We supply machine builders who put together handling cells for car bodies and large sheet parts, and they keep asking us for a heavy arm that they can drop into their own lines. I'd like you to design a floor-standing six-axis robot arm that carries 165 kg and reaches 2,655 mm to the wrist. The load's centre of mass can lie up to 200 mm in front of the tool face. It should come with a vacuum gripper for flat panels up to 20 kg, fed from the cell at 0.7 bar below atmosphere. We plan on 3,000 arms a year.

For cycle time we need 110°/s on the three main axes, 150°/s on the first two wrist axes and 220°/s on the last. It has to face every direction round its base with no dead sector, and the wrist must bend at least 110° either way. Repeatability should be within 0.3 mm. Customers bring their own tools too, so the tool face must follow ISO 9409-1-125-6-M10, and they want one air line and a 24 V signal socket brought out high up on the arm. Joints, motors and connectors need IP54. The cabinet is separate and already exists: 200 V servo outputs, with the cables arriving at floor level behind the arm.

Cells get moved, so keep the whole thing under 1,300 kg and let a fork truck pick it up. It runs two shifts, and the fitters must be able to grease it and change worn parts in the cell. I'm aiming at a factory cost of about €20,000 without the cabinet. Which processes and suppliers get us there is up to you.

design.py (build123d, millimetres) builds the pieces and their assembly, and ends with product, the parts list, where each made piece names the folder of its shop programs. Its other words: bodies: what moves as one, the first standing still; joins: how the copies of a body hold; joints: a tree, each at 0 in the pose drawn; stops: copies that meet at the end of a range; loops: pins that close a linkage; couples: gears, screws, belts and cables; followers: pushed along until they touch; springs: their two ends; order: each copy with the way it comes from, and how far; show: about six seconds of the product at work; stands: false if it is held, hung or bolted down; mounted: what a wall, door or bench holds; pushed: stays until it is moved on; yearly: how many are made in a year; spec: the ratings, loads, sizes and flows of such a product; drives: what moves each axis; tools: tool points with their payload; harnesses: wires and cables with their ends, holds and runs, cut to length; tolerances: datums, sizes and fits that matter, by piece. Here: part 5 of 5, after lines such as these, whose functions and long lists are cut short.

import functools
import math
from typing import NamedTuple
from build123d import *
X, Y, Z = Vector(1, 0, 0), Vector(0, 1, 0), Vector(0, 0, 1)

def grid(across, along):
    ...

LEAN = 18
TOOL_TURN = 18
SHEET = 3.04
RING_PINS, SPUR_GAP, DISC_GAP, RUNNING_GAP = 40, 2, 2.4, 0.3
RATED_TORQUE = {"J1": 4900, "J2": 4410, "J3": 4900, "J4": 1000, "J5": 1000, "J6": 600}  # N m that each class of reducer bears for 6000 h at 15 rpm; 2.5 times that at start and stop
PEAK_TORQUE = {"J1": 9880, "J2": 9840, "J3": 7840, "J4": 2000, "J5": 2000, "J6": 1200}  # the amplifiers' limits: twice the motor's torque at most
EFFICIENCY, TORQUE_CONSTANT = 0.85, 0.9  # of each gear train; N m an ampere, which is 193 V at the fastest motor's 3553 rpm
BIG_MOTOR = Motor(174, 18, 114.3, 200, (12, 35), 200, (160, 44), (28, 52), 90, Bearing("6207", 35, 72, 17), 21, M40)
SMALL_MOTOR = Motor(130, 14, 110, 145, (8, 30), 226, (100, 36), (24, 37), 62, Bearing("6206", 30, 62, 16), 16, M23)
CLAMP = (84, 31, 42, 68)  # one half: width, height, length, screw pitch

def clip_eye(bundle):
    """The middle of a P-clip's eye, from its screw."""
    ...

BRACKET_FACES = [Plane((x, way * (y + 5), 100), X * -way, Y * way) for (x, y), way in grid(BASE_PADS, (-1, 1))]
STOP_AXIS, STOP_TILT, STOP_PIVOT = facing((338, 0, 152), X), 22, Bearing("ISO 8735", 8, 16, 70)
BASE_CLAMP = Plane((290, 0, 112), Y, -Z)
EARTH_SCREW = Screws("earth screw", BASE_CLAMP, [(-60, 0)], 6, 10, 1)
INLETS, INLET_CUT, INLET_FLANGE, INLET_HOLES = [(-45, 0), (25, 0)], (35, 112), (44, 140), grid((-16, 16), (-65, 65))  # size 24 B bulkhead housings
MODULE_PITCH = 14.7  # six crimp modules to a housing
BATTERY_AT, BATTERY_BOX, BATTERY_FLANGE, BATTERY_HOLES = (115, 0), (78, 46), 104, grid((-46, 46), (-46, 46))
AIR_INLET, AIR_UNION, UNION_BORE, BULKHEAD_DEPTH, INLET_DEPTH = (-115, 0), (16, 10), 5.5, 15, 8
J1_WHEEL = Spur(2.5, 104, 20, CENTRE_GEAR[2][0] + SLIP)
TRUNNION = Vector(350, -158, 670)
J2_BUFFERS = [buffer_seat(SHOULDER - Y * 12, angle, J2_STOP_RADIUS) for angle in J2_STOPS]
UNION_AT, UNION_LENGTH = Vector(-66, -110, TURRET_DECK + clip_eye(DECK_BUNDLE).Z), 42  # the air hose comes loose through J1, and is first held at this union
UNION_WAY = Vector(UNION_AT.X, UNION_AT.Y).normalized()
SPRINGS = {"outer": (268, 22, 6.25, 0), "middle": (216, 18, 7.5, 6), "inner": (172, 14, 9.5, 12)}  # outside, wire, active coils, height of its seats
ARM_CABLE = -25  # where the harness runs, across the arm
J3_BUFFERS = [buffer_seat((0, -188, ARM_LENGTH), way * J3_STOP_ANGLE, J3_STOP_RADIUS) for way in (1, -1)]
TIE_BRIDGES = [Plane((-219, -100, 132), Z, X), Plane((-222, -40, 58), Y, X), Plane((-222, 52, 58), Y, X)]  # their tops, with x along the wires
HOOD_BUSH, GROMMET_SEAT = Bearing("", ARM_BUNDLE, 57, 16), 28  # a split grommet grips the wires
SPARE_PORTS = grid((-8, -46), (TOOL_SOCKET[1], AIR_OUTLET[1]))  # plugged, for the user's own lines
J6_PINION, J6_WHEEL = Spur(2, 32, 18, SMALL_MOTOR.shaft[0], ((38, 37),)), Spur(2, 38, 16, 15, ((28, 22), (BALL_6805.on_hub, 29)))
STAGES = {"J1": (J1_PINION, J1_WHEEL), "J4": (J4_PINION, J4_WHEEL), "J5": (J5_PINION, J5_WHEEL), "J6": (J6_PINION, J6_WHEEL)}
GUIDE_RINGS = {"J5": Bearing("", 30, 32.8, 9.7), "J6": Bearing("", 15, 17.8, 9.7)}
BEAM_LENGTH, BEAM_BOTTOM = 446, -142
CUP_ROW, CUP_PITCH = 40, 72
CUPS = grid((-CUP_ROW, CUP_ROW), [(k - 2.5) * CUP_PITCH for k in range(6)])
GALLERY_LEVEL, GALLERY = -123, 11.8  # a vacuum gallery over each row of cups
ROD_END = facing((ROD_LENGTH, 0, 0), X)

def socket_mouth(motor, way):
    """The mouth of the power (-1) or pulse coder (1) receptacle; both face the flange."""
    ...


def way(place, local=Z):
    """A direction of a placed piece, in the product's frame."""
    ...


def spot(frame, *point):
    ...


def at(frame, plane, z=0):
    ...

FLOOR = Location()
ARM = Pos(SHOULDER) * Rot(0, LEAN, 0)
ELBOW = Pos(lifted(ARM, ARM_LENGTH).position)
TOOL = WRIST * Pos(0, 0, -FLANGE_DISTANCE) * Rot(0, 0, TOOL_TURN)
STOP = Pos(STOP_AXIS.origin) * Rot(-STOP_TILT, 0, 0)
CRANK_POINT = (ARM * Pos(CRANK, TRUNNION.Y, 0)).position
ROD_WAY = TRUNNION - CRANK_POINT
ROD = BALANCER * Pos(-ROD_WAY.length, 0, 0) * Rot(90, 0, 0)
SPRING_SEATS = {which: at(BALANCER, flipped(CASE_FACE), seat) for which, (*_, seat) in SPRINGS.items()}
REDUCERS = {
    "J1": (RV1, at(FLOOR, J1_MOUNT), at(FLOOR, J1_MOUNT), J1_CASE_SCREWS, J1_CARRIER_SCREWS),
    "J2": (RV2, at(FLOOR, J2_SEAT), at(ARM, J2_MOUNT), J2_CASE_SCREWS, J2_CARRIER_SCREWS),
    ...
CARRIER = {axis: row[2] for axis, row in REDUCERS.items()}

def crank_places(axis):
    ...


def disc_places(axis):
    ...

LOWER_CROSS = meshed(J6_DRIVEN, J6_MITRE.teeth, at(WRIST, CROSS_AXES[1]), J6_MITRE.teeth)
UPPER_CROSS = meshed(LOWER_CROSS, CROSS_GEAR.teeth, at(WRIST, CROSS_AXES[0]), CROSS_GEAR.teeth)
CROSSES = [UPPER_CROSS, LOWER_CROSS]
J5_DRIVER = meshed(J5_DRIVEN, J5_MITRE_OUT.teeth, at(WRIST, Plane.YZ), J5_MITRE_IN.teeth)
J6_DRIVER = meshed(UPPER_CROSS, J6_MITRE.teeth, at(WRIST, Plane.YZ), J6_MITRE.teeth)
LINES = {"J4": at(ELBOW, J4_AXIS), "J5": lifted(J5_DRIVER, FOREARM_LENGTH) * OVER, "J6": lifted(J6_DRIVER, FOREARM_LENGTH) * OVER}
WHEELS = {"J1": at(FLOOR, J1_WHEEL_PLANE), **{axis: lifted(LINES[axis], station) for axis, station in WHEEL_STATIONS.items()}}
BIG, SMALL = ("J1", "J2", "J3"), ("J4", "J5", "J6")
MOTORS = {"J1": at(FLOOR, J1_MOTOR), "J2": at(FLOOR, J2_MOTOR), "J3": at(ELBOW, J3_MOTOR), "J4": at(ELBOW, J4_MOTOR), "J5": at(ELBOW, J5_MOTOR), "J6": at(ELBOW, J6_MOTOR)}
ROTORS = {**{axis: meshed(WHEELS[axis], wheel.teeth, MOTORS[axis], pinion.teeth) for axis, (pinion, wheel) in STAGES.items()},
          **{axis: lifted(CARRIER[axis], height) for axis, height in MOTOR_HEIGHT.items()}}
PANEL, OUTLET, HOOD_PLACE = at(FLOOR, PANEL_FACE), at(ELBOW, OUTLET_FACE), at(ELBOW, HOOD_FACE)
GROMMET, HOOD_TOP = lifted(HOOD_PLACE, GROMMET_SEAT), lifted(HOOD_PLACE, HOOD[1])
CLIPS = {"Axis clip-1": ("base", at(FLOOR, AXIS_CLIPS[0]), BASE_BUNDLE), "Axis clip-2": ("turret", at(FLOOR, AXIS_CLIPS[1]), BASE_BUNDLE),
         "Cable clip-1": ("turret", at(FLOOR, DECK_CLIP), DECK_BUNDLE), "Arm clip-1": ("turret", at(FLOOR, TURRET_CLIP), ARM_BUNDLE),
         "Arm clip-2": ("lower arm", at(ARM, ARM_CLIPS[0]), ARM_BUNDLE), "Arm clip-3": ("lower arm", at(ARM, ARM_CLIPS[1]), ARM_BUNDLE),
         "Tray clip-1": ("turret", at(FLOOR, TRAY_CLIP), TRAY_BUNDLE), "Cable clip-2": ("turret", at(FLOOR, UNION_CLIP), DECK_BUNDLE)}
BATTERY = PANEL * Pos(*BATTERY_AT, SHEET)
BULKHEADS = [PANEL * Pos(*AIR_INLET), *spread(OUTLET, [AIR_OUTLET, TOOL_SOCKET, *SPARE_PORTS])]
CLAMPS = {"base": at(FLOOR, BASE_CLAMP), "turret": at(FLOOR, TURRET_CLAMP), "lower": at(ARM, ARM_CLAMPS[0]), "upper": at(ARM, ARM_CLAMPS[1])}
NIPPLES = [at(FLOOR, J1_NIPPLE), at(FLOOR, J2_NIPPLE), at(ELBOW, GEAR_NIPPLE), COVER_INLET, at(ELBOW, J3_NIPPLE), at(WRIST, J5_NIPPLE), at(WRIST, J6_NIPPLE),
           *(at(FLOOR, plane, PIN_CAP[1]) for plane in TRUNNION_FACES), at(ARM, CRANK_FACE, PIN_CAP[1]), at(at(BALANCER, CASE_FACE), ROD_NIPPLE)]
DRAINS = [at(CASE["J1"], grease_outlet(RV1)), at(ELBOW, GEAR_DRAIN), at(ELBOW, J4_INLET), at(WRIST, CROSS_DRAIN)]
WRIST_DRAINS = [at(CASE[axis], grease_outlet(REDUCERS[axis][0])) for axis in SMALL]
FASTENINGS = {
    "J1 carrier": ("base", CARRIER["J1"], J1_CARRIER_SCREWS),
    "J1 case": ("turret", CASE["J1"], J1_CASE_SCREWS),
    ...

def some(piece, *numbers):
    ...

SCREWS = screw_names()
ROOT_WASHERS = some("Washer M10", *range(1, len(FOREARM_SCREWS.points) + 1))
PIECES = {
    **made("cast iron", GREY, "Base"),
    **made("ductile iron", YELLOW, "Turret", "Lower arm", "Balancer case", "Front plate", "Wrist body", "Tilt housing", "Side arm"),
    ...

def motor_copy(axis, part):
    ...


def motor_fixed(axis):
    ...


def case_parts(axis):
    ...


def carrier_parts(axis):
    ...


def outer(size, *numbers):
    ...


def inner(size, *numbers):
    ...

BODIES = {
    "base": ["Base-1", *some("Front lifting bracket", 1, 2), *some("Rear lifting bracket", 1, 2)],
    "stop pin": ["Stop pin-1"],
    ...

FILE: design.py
# The wrist is a differential: each rotor and shaft of J5 and J6 has one bearing axis, and turns by the sum of what its own axis and those before it ask.
SHARES = {"J5 rotor with J4": ["Wrist motor bearing-3"], "J6 rotor with J4": ["Wrist motor bearing-5"], "J6 rotor with J5": ["Wrist motor bearing-6"], "J6 shaft with J5": some("Bearing 6805 balls", 1, 2)}
BODIES["forearm"] = [copy for copy in BODIES["forearm"] if [copy] not in SHARES.values()]
BODIES.update(SHARES)
for key, (body, _, _) in FASTENINGS.items():
    BODIES[body] += SCREWS[key] + [key] * (key in CLIPS)

PRESS_FITS = [
    ("Cable pipe-1", "Base-1"), ("Lip seal-1", "Turret-1"), ("Lip seal-2", "Tilt housing-1"), ("Hub seal-1", "Forearm-1"), ("Cable grommet-1", "Cable hood-1"), *grid(some("Core plug", 1, 2), ["Lower arm-1"]), ("Dowel-1", "Gripper hub-1"),
    *grid(inner(6816, 1, 2), ["Cable pipe-1"]), *grid(outer(6816, 1, 2), ["J1 reducer input-1"]), (*inner(6816, 3), "Wrist body-1"), (*outer(6816, 3), "Tilt housing-1"),
    *grid(some("Trunnion bush", 1, 2), ["Balancer case-1"]), *grid(some("Rod bush", 1, 2), ["Front plate-1"]), (*outer("NA6908", 1), "Balancer rod-1"),
    *((f"{axis} wheel-1", f"{axis} shaft-1") for axis in SMALL), (*inner(6902, 1), "J6 shaft-1"),
    (*outer(6912, 1), "Forearm-1"), (*inner(6912, 1), "J4 wheel-1"), (*outer(6909, 1), "J4 wheel-1"), (*inner(6909, 1), "J5 wheel-1"), (*outer(6805, 1), "J5 wheel-1"), (*inner(6805, 1), "J6 wheel-1"),
    *grid(outer(6909, 2, 3), ["Bevel sleeve-1"]), *grid(inner(6909, 2, 3) + outer(6805, 2), ["J5 driving mitre gear-1"]), (*inner(6805, 2), "J6 mitre gear-1"),
    *grid(outer(6205, 1, 2), ["Wrist body-1"]), *grid([*inner(6205, 1, 2), "J6 mitre gear-2"], ["Cross shaft-1"]),
    *grid(outer(6205, 3, 4), ["Tilt housing-1"]), *grid([*inner(6205, 3, 4), "J6 mitre gear-3"], ["Cross shaft-2"]),
    *grid(some("Side arm dowel", 1, 2), ["Tilt housing-1"]), ("Stop pivot-1", "Base-1"), ("Rod wiper-1", "Front plate-1"), ("Pipe bush-1", "Cable pipe-1"),
]


def hinge(name, on, place, moves=None, sense=1, **more):
    return {"name": name, "type": "hinge", "on": on, "moves": moves or name, "at": place.position, "axis": way(place) * sense, **more}


# For each axis: the two links, the link with the reducer's carrier, the axis' sense along the reducer's, its range and its angle as drawn.
# The ranges are the controller's limits; J1, J2 and J3 meet a stop one degree beyond each end
AXES = {
    "J1": ("base", "turret", "base", 1, (-180, 180), 0),
    "J2": ("turret", "lower arm", "lower arm", -1, (-60, 76), -LEAN),
    "J3": ("lower arm", "forearm", "lower arm", 1, (-79, 170), -LEAN),
    "J4": ("forearm", "wrist", "wrist", 1, (-360, 360), 0),
    "J5": ("wrist", "hand", "hand", -1, (-125, 125), -90),
    "J6": ("hand", "flange", "flange", 1, (-360, 360), TOOL_TURN),
}
CARRIER_TURN = {axis: sense * (1 if carrier == moves else -1) for axis, (_, moves, carrier, sense, _, _) in AXES.items()}
DISC_TURNS = {"J1": {"range": [-183 * RING_PINS, 183 * RING_PINS]}}  # the discs orbit as far as J1 and its overtravel take them

JOINTS = [
    *(hinge(axis, on, CARRIER[axis], moves, sense, range=[end - drawn for end in ends]) for axis, (on, moves, _, sense, ends, drawn) in AXES.items()),
    hinge("balancer", "turret", Pos(TRUNNION) * Rot(90, 0, 0), range=[-31, 13]),
    {"name": "balancer rod", "type": "slide", "on": "balancer", "moves": "balancer rod", "at": TRUNNION, "axis": -ROD_WAY.normalized(), "range": [-18, 200]},
    hinge("stop pin", "base", at(FLOOR, STOP_AXIS), range=[0, 2 * STOP_TILT], holds_by="load"),
    hinge("J1 input", "turret", WHEELS["J1"]),
    hinge("J5 rotor with J4", "forearm", MOTORS["J5"]), hinge("J6 rotor with J4", "forearm", MOTORS["J6"]),
    hinge("J6 rotor with J5", "J6 rotor with J4", MOTORS["J6"]), hinge("J6 shaft with J5", "wrist", J6_DRIVER),
    *(hinge(f"{axis} rotor", on, MOTORS[axis]) for axis, on in zip(MOTORS, ("turret", "turret", "forearm", "forearm", "J5 rotor with J4", "J6 rotor with J5"))),
    hinge("J4 shaft", "forearm", WHEELS["J4"], sense=-1),
    hinge("J5 shaft", "wrist", J5_DRIVER), hinge("J6 shaft", "J6 shaft with J5", J6_DRIVER),
    hinge("J5 input", "wrist", CARRIER["J5"]),
    hinge("upper cross shaft", "hand", UPPER_CROSS), hinge("lower cross shaft", "hand", LOWER_CROSS),  # the upper one's bearings sit in the wrist body, on the J5 axis
    hinge("J6 input", "hand", CARRIER["J6"]),
    *(hinge(f"{axis} crank {k}", AXES[axis][2], place) for axis in AXES for k, place in enumerate(crank_places(axis), 1)),
    *(hinge(f"{axis} disc {k}", f"{axis} crank 1", place * Pos(*REDUCERS[axis][0].cranks[0]), sense=3 - 2 * k, **DISC_TURNS.get(axis, {})) for axis in AXES for k, place in enumerate(disc_places(axis), 1)),
]


def couple(follows, drive, ratio, follower, driver, **more):
    return {"follows": follows, "drive": drive, "ratio": ratio, "between": [follower, driver], **more}


INPUTS = {"J1": "J1 input", "J2": "J2 rotor", "J3": "J3 rotor", "J4": "J4 shaft", "J5": "J5 input", "J6": "J6 input"}
COUPLES = [
    *(couple(INPUTS[axis], axis, turn * REDUCERS[axis][0].ratio, f"{axis} reducer input-1", f"{axis} reducer crank-1", unit=True) for axis, turn in CARRIER_TURN.items()),
    *(couple(f"{axis} crank {k}", INPUTS[axis], -RING_PINS / REDUCERS[axis][0].ratio, f"{axis} reducer crank-{k}", f"{axis} reducer input-1", unit=True) for axis in AXES for k in (1, 2, 3)),
    *(couple(f"{axis} disc {k}", f"{axis} crank 1", -1, f"{axis} reducer disc-{k}", f"{axis} reducer crank-1", unit=True) for axis in AXES for k in (1, 2)),
    couple("J5 shaft", "J5 input", 1, "J5 driving mitre gear-1", "J5 driven mitre gear-1"),
    couple("lower cross shaft", "J6 input", 1, "J6 mitre gear-3", "J6 mitre gear-4"),
    couple("upper cross shaft", "lower cross shaft", -1, "Cross gear-1", "Cross gear-2"),
    couple("J6 shaft", "upper cross shaft", -1, "J6 mitre gear-1", "J6 mitre gear-2"),
    couple("J6 shaft with J5", "J5", 1, "J6 mitre gear-1", "J6 mitre gear-2"),
    *(couple(f"{axis} rotor with {other}", other, -STAGES[axis][1].teeth / STAGES[axis][0].teeth, f"{axis} pinion-1", f"{axis} wheel-1") for axis, other in (("J5", "J4"), ("J6", "J4"))),
    couple("J6 rotor with J5", "J6 shaft with J5", -J6_WHEEL.teeth / J6_PINION.teeth, "J6 pinion-1", "J6 wheel-1"),
    *(couple(f"{axis} rotor", "J1 input" if axis == "J1" else f"{axis} shaft", -wheel.teeth / pinion.teeth, f"{axis} pinion-1", f"{axis} wheel-1") for axis, (pinion, wheel) in STAGES.items()),
]


def leverage(axis):
    """N m at the joint for one at the motor."""
    pinion, wheel = STAGES.get(axis, (J1_WHEEL, J1_WHEEL))
    return REDUCERS[axis][0].ratio * wheel.teeth / pinion.teeth * EFFICIENCY


def rated_torque(axis):
    """What both motor and reducer bear without end, up to half the top speed."""
    return min(round((30 if axis in BIG else 12) * leverage(axis), -1), RATED_TORQUE[axis])


def drive(axis, speed, **more):
    return {"joint": axis, "by": [motor_copy(axis, "stator"), motor_copy(axis, "rotor")], "rated": rated_torque(axis), "peak": PEAK_TORQUE[axis], "speed": speed, "brake": True, **more}


# ---------------------------------------------------------------- order of assembly

def put(names, towards=None, travel=80):
    step = {"put": [names] if isinstance(names, str) else names}
    return step if towards is None else {**step, "from": towards, "travel": travel}


def screw_in(key):
    _, frame, s = FASTENINGS[key]
    return put(SCREWS[key], way(at(frame, s.plane)), s.length + 5)


def screw_in_sideways(key, across):
    """Screws that are brought in from either side before they are driven."""
    _, frame, s = FASTENINGS[key]
    place = at(frame, s.plane)
    sides = [(spot(place, *point) - place.position).dot(across) > 0 for point in s.points]
    return [{"put": [name for name, on in zip(SCREWS[key], sides) if on == (sense > 0)], "path": [way(place) * (s.length + 2), across * sense * 200]} for sense in (-1, 1)]


def group(name, *steps):
    return {"group": name, "steps": list(steps)}


def both(size, number):
    return outer(size, number) + inner(size, number) + some("Bearing 6805 balls", number) * (size == 6805)


def reducer_unit(axis):
    loose = [] if axis in BIG else [f"{axis} reducer input-1"]
    return [*case_parts(axis), *carrier_parts(axis), *some(f"{axis} reducer crank", 1, 2, 3), *some(f"{axis} reducer disc", 1, 2), *loose]


def fit_motor(axis):
    """The motor gets its key and pinion on the bench, and goes in along its axis."""
    rotor, key, gear, *rest = BODIES[f"{axis} rotor"]
    back = way(MOTORS[axis])
    end = [put(rest[0], -back)] * (axis in STAGES) + [screw_in(f"{axis} pinion")]
    return [group(f"{axis} motor", put([*motor_fixed(axis), rotor]), put(key, way(ROTORS[axis], X), 20), put(gear, -back), *end), put(f"@{axis} motor", back, 150), screw_in(f"{axis} motor")]


def keyed_shaft(axis, keys, bearing, *tail):
    """A wheel that runs in the next one gets its bearing first, lying on the press table."""
    steady = [put(f"{axis} guide ring-1", X, 600)] * (axis in GUIDE_RINGS)
    wheel = [group(f"{axis} wheel", put(f"{axis} wheel-1"), put(bearing, -X)), put(f"@{axis} wheel", X)] if bearing else [put(f"{axis} wheel-1", X)]
    return group(f"{axis} shaft", put(f"{axis} shaft-1"), *steady, put(keys, way(LINES[axis], X), 20), *wheel, *tail)


def nested_shafts():
    """J6 goes into J5, and both into J4. The larger wheel lies on a ring anvil, and a split plate in the 6 mm gap between the wheels presses on the bearing's outer ring."""
    j6 = keyed_shaft("J6", ["Key 5x16-1"], both(6805, 1), put("Tail shim-1", X), put(both(6902, 1), X))
    j5 = keyed_shaft("J5", ["Key 8x20-6"], both(6909, 1), j6, put("@J6 shaft", X, 1100))
    return keyed_shaft("J4", some("Key 8x20", 4, 5), None, j5, put("@J5 shaft", X, 1100))


def fit_cross_shaft(k):
    place = CROSSES[k - 1]
    return [group(f"cross shaft {k}", put(f"Cross shaft-{k}"), put(both(6205, 2 * k - 1), Y), put(both(6205, 2 * k), -Y), put(f"Shim 15-{k}", Y),
                  put(some("Key 5x16", 2 * k + 1, 2 * k + 2), way(place, X), 20), put(f"J6 mitre gear-{k + 1}", Y)),
            put(f"@cross shaft {k}", -Y, 120), put(f"Circlip 52-{k}", -Y)]


def fit_buffers(axis, frame, seats):
    return [put(f"{axis} buffer-{k}", way(at(frame, seat)), 40) for k, seat in enumerate(seats, 1)]


def fit_bulkhead(copy, k, out):
    return [put(copy, out), put(f"Panel nut-{k}", -out)]


def close_clamp(name, copy, *onward):
    return [{"put": names, "path": [way(CLAMPS[name]) * 75, *onward]} for names in ([copy], SCREWS[f"{name} clamp"])]


ROD_AXIS = ROD_WAY.normalized()
ORDER = [
    put("Base-1"), put("Stop pin-1", way(STOP), 120), put("Stop pivot-1", X, 170), put("Cable pipe-1", Z), put(reducer_unit("J1"), Z, 220), screw_in("J1 carrier"),
    group("centre gear", put("J1 reducer input-1"), put(both(6816, 1), -Z), put(both(6816, 2), Z), put("J1 wheel-1", Z), screw_in("J1 wheel")),
    put("@centre gear", Z, 100), put("Circlip 80-1", Z),
    group("turret", put("Turret-1"), put("Lip seal-1", -Z, 120), *fit_buffers("J2", FLOOR, J2_BUFFERS)),
    put("@turret", Z, 150), screw_in("J1 case"), put("Pipe bush-1", Z, 30), *fit_motor("J1"),
    group("lower arm", put("Lower arm-1"), put(some("Core plug", 1, 2), Y, 20)),
    put(reducer_unit("J2"), -Y, 60), screw_in("J2 case"), put("@lower arm", -Y, 70), screw_in("J2 carrier"), *fit_motor("J2"),
    put(some("Screw plug", 1, 2), -Y), *fit_buffers("J3", ARM, J3_BUFFERS),

    group("elbow", put("Elbow housing-1"), put(reducer_unit("J3"), -Y), screw_in("J3 case")),
    put("@elbow", Y, 100), screw_in("J3 carrier"), *fit_motor("J3"),
    group("forearm", put("Forearm-1"), put("Forearm O-ring-1", X), put(both(6912, 1), X), put("Hub seal-1", -X),
          nested_shafts(), put("@J4 shaft", X, 1100), put(reducer_unit("J4"), -X, 320), screw_in("J4 case"),
          put("Key 8x20-7", way(LINES["J5"], X), 20), put("Key 5x16-2", way(LINES["J6"], X), 20)),
    put("@forearm", -X, 120), put(ROOT_WASHERS, -X, 40), screw_in("forearm"), *fit_motor("J6"), *fit_motor("J5"), *fit_motor("J4"),

    group("wrist body", put("Wrist body-1"), *fit_cross_shaft(1),
          group("bevel cartridge", put("Bevel sleeve-1"), put(both(6909, 3), -X), put(both(6909, 2), -X), put("Circlip 68-1", -X),
                put("Shim 45-1", -X), put("J5 driving mitre gear-1", -X), put(both(6805, 2), -X), put("Shim 25-1", -X), put("J6 mitre gear-1", -X)),
          put("@bevel cartridge", X, 220), screw_in("sleeve")),
    put("@wrist body", -X, 220), *screw_in_sideways("J4 carrier", Z),
    group("J5 reducer", put(reducer_unit("J5")), put("Shim 15-4", -Y), put("Key 5x16-7", way(CARRIER["J5"], X), 20), put("J5 driven mitre gear-1", -Y), put("Circlip 15-1", -Y)),
    put("@J5 reducer", Y), screw_in("J5 case"),
    group("hand", put("Tilt housing-1"), put("Lip seal-2", -Y), put(both(6816, 3), -Y), *fit_cross_shaft(2),
          group("J6 reducer", put(reducer_unit("J6")), put("Shim 15-3", Z), put("Key 5x16-8", way(CARRIER["J6"], X), 20), put("J6 mitre gear-4", Z), put("Circlip 15-2", Z)),
          put("@J6 reducer", -Z), screw_in("J6 case"), put("Tool flange-1", -Z), screw_in("J6 carrier")),

    put("@hand", -Y, 45), put("Circlip 80-2", -Y), put("Side arm-1", Y), put(some("Side arm dowel", 1, 2), Y), screw_in("J5 carrier"), screw_in("side arm"),
    put("Cross gear-1", -Y), put("Cross gear-2", -Y), put(some("Circlip 17", 1, 2), -Y), put("Wrist gasket-1", -Y), put("Wrist cover-1", -Y), screw_in("wrist cover"),
    *(put(f"Screw plug-{k}", way(place), 11) for k, place in enumerate(DRAINS, 5)), *(put(f"Small screw plug-{k}", way(place), 9) for k, place in enumerate(WRIST_DRAINS, 1)),

    put("Base clamp-1", -Z, 40), put("Arm clamp-1", Y, 40), put(some("Arm clamp", 3, 5), -Y), put("Cable hood-1", -Y), screw_in("hood"),
    screw_in("earth"), *(step for copy, (_, place, _) in CLIPS.items() for step in (put(copy, way(place), 30), screw_in(copy))),
    put("Hose union-1", UNION_WAY, 400), put("Cable grommet-1", -Y), put("Conduit flange-1", -Y), screw_in("conduit"),
    *close_clamp("base", "Base clamp-2"), *close_clamp("turret", "Arm clamp-2", X * 650), *close_clamp("lower", "Arm clamp-4"), *close_clamp("upper", "Arm clamp-6"),
    put("Arm cover-1", -Y), screw_in("arm cover"),
    group("outlet", put("Outlet panel-1"), *fit_bulkhead("Air union-2", 2, -X), *fit_bulkhead("Tool socket-1", 3, -X),
          *(step for k in range(len(SPARE_PORTS)) for step in fit_bulkhead(f"Blanking plug-{k + 1}", k + 4, -X))),
    put("@outlet", -X), screw_in("outlet"),
    group("panel", put("Connector panel-1"), put(some("Base connector", 1, 2), X), screw_in("inlets"), *fit_bulkhead("Air union-1", 1, X), put("Battery box-1", X), screw_in("battery")),
    put("@panel", X), screw_in("panel"), put(some("D cell", 1, 2, 3, 4), X), put("Battery lid-1", X), screw_in("battery lid"),

    # A press holds the springs 257 short of their free length, with 14 kN, while the piston's screw goes in
    group("balancer", put("Front plate-1"), put("Rod bush-1", ROD_AXIS), put("Rod bush-2", -ROD_AXIS), put("Rod wiper-1", -ROD_AXIS),
          group("rod", put("Balancer rod-1"), put(both("NA6908", 1), -Y), put("Eye spacer-1", -Y), put("Eye spacer-2", Y)), put("@rod", -ROD_AXIS, 500),
          put("Inner spring-1", ROD_AXIS, 450), put("Middle spring-1", ROD_AXIS, 450), put("Outer spring-1", ROD_AXIS, 450), put("Piston-1", ROD_AXIS), screw_in("piston"),
          put("Balancer case-1", ROD_AXIS, 500), screw_in("front plate"), put("Trunnion bush-1", -Y), put("Trunnion bush-2", Y)),
    put("@balancer", ROD_AXIS, 650), put("Trunnion pin-1", -Y), screw_in("near pin"), put("Trunnion pin-2", Y), screw_in("far pin"), put("Crank pin-1", -Y, 140), screw_in("crank pin"),
    *(put(f"Grease nipple-{k}", way(place), 12) for k, place in enumerate(NIPPLES, 1)),
    *(step for k, (copy, plane) in enumerate(zip(some("Front lifting bracket", 1, 2) + some("Rear lifting bracket", 1, 2), BRACKET_FACES), 1)
      for step in (put(copy, plane.z_dir, 60), screw_in(f"lifting bracket {k}"))),

    group("hub", put("Gripper hub-1"), put("Dowel-1", Z)), put("@hub", -Z), screw_in("tool"),
    group("gripper", put("Gripper beam-1"), put(some("Screw plug", 3, 4), way(TOOL, -Y)), put(some("Vacuum fitting", 1, 2), way(TOOL, Y)),
          put([f"{piece}-{k + 1}" for k in range(len(CUPS)) for piece in ("Cup fitting", "Suction cup")], -Z)),
    put("@gripper", -Z), screw_in("beam"),
]

# ---------------------------------------------------------------- wiring
# The controller stands in a cabinet of its own, with the six-axis amplifier, the brake outputs and the stop circuit that cuts the drives.
#   200 V, three phases, from the amplifier to the power connector: 33, 30 and 33 A to J1..J3 on 10 mm2, 10, 9 and 8 A to J4..J6 on 1.5 mm2; twice that for seconds.
#   90 V DC from the brake outputs to the power connector: 0.4 A to each spring-applied brake on 0.5 mm2
#   5 V from the axis card to the signal connector: 0.3 A to each pulse coder on 0.5 mm2, and its serial pair on 2x0.14 screened
#   6 V from the four D cells in the base: under 1 mA through two splices to each pulse coder, on a pair of its own, to keep its count
#   24 V from the robot I/O to the signal connector: 1 A to the tool socket, with five inputs and five outputs, on 0.25 mm2
# The power connector holds three modules of four 40 A contacts, two of six 16 A and one of twelve 10 A, and its frame is earthed; the signal connector has modules of twelve 10 A
# J1 twists them by 515 degrees a metre each way: the serial pairs bear 542, and all else is single cores, which bear 746 or more

def socket_end(axis, which):
    mouth = at(MOTORS[axis], socket_mouth(BIG_MOTOR if axis in BIG else SMALL_MOTOR, which))
    return {"on": motor_copy(axis, "frame"), "by": "M23 12" if which > 0 else "M40 6" if axis in BIG else "M23 6", "at": mouth.position, "out": way(mouth), "keyed": f"labelled {axis}",
            "fitted_in_place": axis == "J3" and which < 0}  # its crimped contacts pass the hood before they go into the housing


def inlet_end(k, contacts, amps, area, slot=0):
    """The like modules of one connector; their middle lies so many slots above the housing's."""
    return {"on": "Connector panel-1", "drawn": f"Base connector-{k + 1}", "by": f"heavy-duty {contacts}", "amps": amps, "mm2": area,
            "at": spot(PANEL, *INLETS[k], SHEET - INLET_DEPTH) + Z * slot * MODULE_PITCH, "out": -X, "fitted_in_place": True, "keyed": "lettered places in a frame with coding pins"}


def clamp_hold(name, copy):
    return {"by": copy, "at": spot(CLAMPS[name], 0, 0, CLAMP[1]), "along": way(CLAMPS[name], Y)}


def clip_hold(copy):
    _, place, bundle = CLIPS[copy]
    return {"by": copy, "at": spot(place, *clip_eye(bundle)), "along": way(place, Y)}


def union_end(out):
    return {"on": "Hose union-1", "by": "fitting", "at": UNION_AT + out * UNION_LENGTH / 2, "out": out}


def tie_hold(bridge, bundle):
    return {"tie": "Elbow housing-1", "at": at(ELBOW, bridge, bundle / 2 + 0.5).position, "along": bridge.x_dir}


def cable(kind, start, end, nets, first_pins, second_pins, colours, amps):
    return {"kind": kind, "from": start, "to": end, "cores": [[net, str(a), str(b), colour, current] for net, a, b, colour, current in zip(nets, first_pins, second_pins, colours, amps)]}


CORE_COLOURS = ["white", "brown", "green", "yellow", "grey", "pink", "blue", "red", "black", "violet", "orange", "white-green"]
BATTERY_LINES = [("+6V", "plus", "red"), ("0VB", "minus", "black")]


def motor_wires(k, axis):
    inlet, wire = ("power", "10 mm2 PTFE flex 600 V") if axis in BIG else ("wrist_power", "1.5 mm2 silicone")
    amps = round(rated_torque(axis) / leverage(axis) / TORQUE_CONSTANT)
    cores = [(f"{axis} U", 1, "brown", amps), (f"{axis} V", 2, "black", amps), (f"{axis} W", 6, "grey", amps), ("PE", 3, "green-yellow", 0)]
    return [*([net, f"{inlet}.{4 * (k % 3) + n}", f"{axis}_power.{pin}", f"{wire} {colour}", current] for n, (net, pin, colour, current) in enumerate(cores, 1)),
            *([f"{axis} {net}", f"brakes.{2 * k + n}", f"{axis}_power.{n + 3}", f"0.5 mm2 PTFE flex {CORE_COLOURS[n - 1]}", 0.4] for n, net in enumerate(("BK+", "BK-"), 1)),
            *([f"{axis} {net}", f"signal.{4 * k + n}", f"{axis}_coder.{n}", f"0.5 mm2 PTFE flex {CORE_COLOURS[n - 1]}", 0.3] for n, net in enumerate(("+5V", "0V"), 1)),
            *([net, splice, f"{axis}_coder.{pin}", f"0.25 mm2 PTFE flex {colour}", 0.001] for pin, (net, splice, colour) in enumerate(BATTERY_LINES, 5))]


def serial_pair(k, axis):
    return cable("2x0.14 screened PTFE robot cable", "signal", f"{axis}_coder", [f"{axis} REQ", f"{axis} XREQ"], (4 * k + 3, 4 * k + 4), (3, 4), CORE_COLOURS[2:], (0.02, 0.02))


TOOL_LINES = [("+24V", 1), ("0V", 1), *((f"R{kind}{n}", 0.2) for kind in "IO" for n in range(1, 6))]
CONDUIT, AIR_HOSE = "grey conduit 36", {"kind": "PU hose 10x7", "d": AIR_UNION[1]}
HARNESSES = [{
    "name": "Mechanical unit cable", "after": "Conduit flange-1",
    "ends": {
        "power": inlet_end(0, 12, 40, 10, 1.5), "wrist_power": inlet_end(0, 12, 16, 4, -1), "brakes": inlet_end(0, 12, 10, 2.5, -2.5), "signal": inlet_end(1, 36, 10, 2.5),
        "frame": {"on": "Base connector-1", "by": "ferrule", "at": spot(PANEL, INLETS[0][0], 5 - INLET_CUT[1] / 2, SHEET - INLET_DEPTH), "out": -X},
        **{splice: {"by": "splice", "at": [x, y, 88], "along": along} for splice, x, y, along in (("plus", 375, 100, -X - Y), ("minus", 356, 56, -Y))},
        "battery": {"on": "Battery box-1", "by": "solder", "at": spot(BATTERY, 0, 0, -BATTERY_BOX[1]), "out": -X},
        "earth": {"on": SCREWS["earth"][0], "by": "ring M6", "at": BASE_CLAMP.from_local_coords(EARTH_SCREW.points[0]), "out": X, "row": -Z},
        "air_out": {"on": "Air union-2", "by": "fitting", "at": spot(BULKHEADS[1], 0, 0, SHEET - BULKHEAD_DEPTH), "out": X},
        "union": union_end(UNION_WAY),
        "tool": {"on": "Outlet panel-1", "drawn": "Tool socket-1", "by": "M12 12", "at": spot(BULKHEADS[2], 0, 0, SHEET - BULKHEAD_DEPTH), "out": X, "fitted_in_place": True},
        **{f"{axis}_{name}": socket_end(axis, which) for axis in MOTORS for name, which in (("power", -1), ("coder", 1))},
    },
    "holds": {
        "base": clamp_hold("base", "Base clamp-1"), "turret": clamp_hold("turret", "Arm clamp-1"), "lower": clamp_hold("lower", "Arm clamp-3"), "upper": clamp_hold("upper", "Arm clamp-5"),
        **{name: clip_hold(copy) for name, copy in zip(("foot", "head", "deck", "cheek", "low", "high", "tray"), CLIPS)},
        "hood": {"by": "Conduit flange-1", "at": spot(HOOD_TOP, 0, 0, -6), "along": Y},
        "gland": {"by": "Cable grommet-1", "at": spot(GROMMET, 0, 0, HOOD_BUSH.width / 2), "along": Y},
        **{name: tie_hold(bridge, bundle) for name, bridge, bundle in zip(("near", "middle", "far"), TIE_BRIDGES, (24, 22, 14))},
    },
    "runs": [
        *({"via": [end, 225, "base"], "cover": "ties"} for end in ("power", "wrist_power", "brakes", "signal")),
        ["union", 275, [-80, -185, 408], [-45, -212, 428], [-4, -255, 458], "cheek"],
        ["battery", 80, "plus", 55, "minus", 100, "base"], ["earth", 215, "frame"],
        {"via": ["base", 322, [160, 0, 60], [55, 0, 40], "foot"], "cover": "ties"}, ["foot", 382, "head"],
        {"via": ["head", 240, [-35, 18, 500], [-90, 38, 435], "deck"], "cover": "sleeve"},
        *({"via": ["deck", *run], "cover": "sleeve"} for run in ([160, "J1_power"], [135, "J1_coder"], [395, [-160, 150, 440], [-205, 110, 600], "J2_power"],
                                                                [350, [-160, 150, 440], [-205, 120, 590], "J2_coder"])),
        {"via": ["head", 270, [-22, -40, 496], [-28, -95, 440], "tray", 195, [-4, -250, 440], "cheek", 42, "turret"], "cover": "sleeve"},
        {"via": ["turret", 610, [-270, -280, 477], [-315, -290, 600], "lower"], "cover": CONDUIT},
        {"via": ["lower", 48, "low", 491, spot(ARM, ARM_CABLE, -296, 420), spot(ARM, ARM_CABLE, -293, 630), "high", 46, "upper"], "cover": "yellow sleeve"},
        {"via": ["upper", 770, [42, -350, 1665], "hood"], "cover": CONDUIT},
        ["hood", 22, "gland"], {"via": ["gland", 175, "near", 110, "middle", 95, "far"], "cover": "sleeve"},
        ["middle", 160, "tool"], ["middle", 145, "air_out"],
        *({"via": [hold, length, spot(ELBOW, -160, y, z), end], "cover": "sleeve"} for hold, length, y, z, end in (
            ("middle", 160, -20, 0, "J3_power"), ("middle", 165, -20, 20, "J3_coder"), ("near", 255, -84, 110, "J4_power"), ("near", 250, -84, 125, "J4_coder"),
            ("far", 350, 108, 170, "J5_power"), ("far", 375, 108, 175, "J5_coder"), ("far", 255, 108, 125, "J6_power"), ("far", 280, 108, 145, "J6_coder"))),
    ],
    "wires": [*(wire for k, axis in enumerate(MOTORS) for wire in motor_wires(k, axis)), ["PE", "frame", "earth", "10 mm2 flex green-yellow", 0],
              *([net, f"signal.{25 + k}", f"tool.{k + 1}", f"0.25 mm2 PTFE flex {CORE_COLOURS[k]}", amps] for k, (net, amps) in enumerate(TOOL_LINES)),
              *([net, f"battery.{pin}", splice, f"0.5 mm2 {colour}", 0.01] for pin, (net, splice, colour) in enumerate(BATTERY_LINES, 1))],
    "cables": [
        *(serial_pair(k, axis) for k, axis in enumerate(MOTORS)),
        {**AIR_HOSE, "from": "union", "to": "air_out"},
    ],
}, {
    # In no clip: it rolls in its bends, so that its whole length takes J1's twist
    "name": "Base hose", "after": "Conduit flange-1",
    "ends": {"air_in": {"on": "Air union-1", "by": "fitting", "at": spot(BULKHEADS[0], 0, 0, SHEET - BULKHEAD_DEPTH), "out": -X}, "union": union_end(-UNION_WAY)},
    "runs": [["air_in", 920, [330, -95, 40], [150, -60, 35], [30, -20, 130], [0, -23, 280], [-12, -20, 400], [-28, -47, 428], "union"]],
    "cables": [{**AIR_HOSE, "from": "air_in", "to": "union"}],
}]

product = {
    "name": "Six-axis industrial robot arm, 165 kg, with vacuum gripper",
    "yearly": 3000,
    "pieces": PIECES,
    "bodies": BODIES,
    "joins": [[a, b, "press"] for a, b in PRESS_FITS] + [["Hose union-1", "Cable clip-2", "clamp"]],
    "joints": JOINTS,
    "loops": [{"between": ["balancer rod", "lower arm"], "at": CRANK_POINT, "axis": Y}],
    "couples": COUPLES,
    "stops": [{"joint": "stop pin", "at": angle, "between": ["Stop pin-1", "Base-1"]} for angle in (0, 2 * STOP_TILT)],
    "followers": [{"joint": "stop pin", "between": ["Stop pin-1", "Turret-1"], "pushed": True}],
    "springs": [{"copy": f"{which.title()} spring-1", "from": ["balancer", SPRING_SEATS[which].position], "to": ["balancer rod", at(ROD, ROD_END, -seat).position]} for which, (*_, seat) in SPRINGS.items()],
    # The J6 motor turns with J4 as well as with J5
    "drives": [drive("J1", 110), drive("J2", 110), drive("J3", 110), drive("J4", 150), drive("J5", 150, **{"with": "J4"}), drive("J6", 220, **{"with": "J5"})],
    "tools": [{"on": "Tool flange-1", "at": TOOL.position, "payload_kg": 165}],  # the flange's rating: this gripper's twelve cups pull 790 N, enough for 25 kg
    "harnesses": HARNESSES,
    "tolerances": {"together": [["Tilt housing", "Side arm"]]},
    "order": ORDER,
    "show": [
        {"move": {"J1": -45, "J2": 55, "J3": 20, "J5": 35, "J6": -60}, "seconds": 1.6},
        {"move": {"J1": 0, "J2": 15, "J3": 35, "J4": 90, "J5": 140, "J6": 90}, "seconds": 1.6},
        {"move": {"J1": 70, "J2": 70, "J3": 40, "J4": 0, "J5": 30, "J6": 200}, "seconds": 1.8},
        {"move": {"J1": 0, "J2": 0, "J3": 0, "J5": 0, "J6": 0}, "seconds": 1.6},
    ],
    "stands": False,
    "mounted": ["Base-1"],  # on eight M20 floor bolts, inside a fence that guards its pinch points
    # IP 54 holds for the joints, motors and connectors; the cable ways and the balancer are open to the air
    "spec": {"grams": 1270000, "ip": 54, "mates": [["Tool flange-1", "PCD 125"]],  # 1261 kg of robot and 9 kg of gripper
             # The flow is a vacuum, 0.7 bar under the air outside; its hose, valve and ejector belong to the cell
             "flows": [{"of": "air", "bar": 0.7, "in": spot(TOOL, *CUPS[0], BEAM_BOTTOM - 10), "out": spot(TOOL, -CUP_ROW, BEAM_LENGTH / 2 + 12, GALLERY_LEVEL), "bore": 5}]},
}
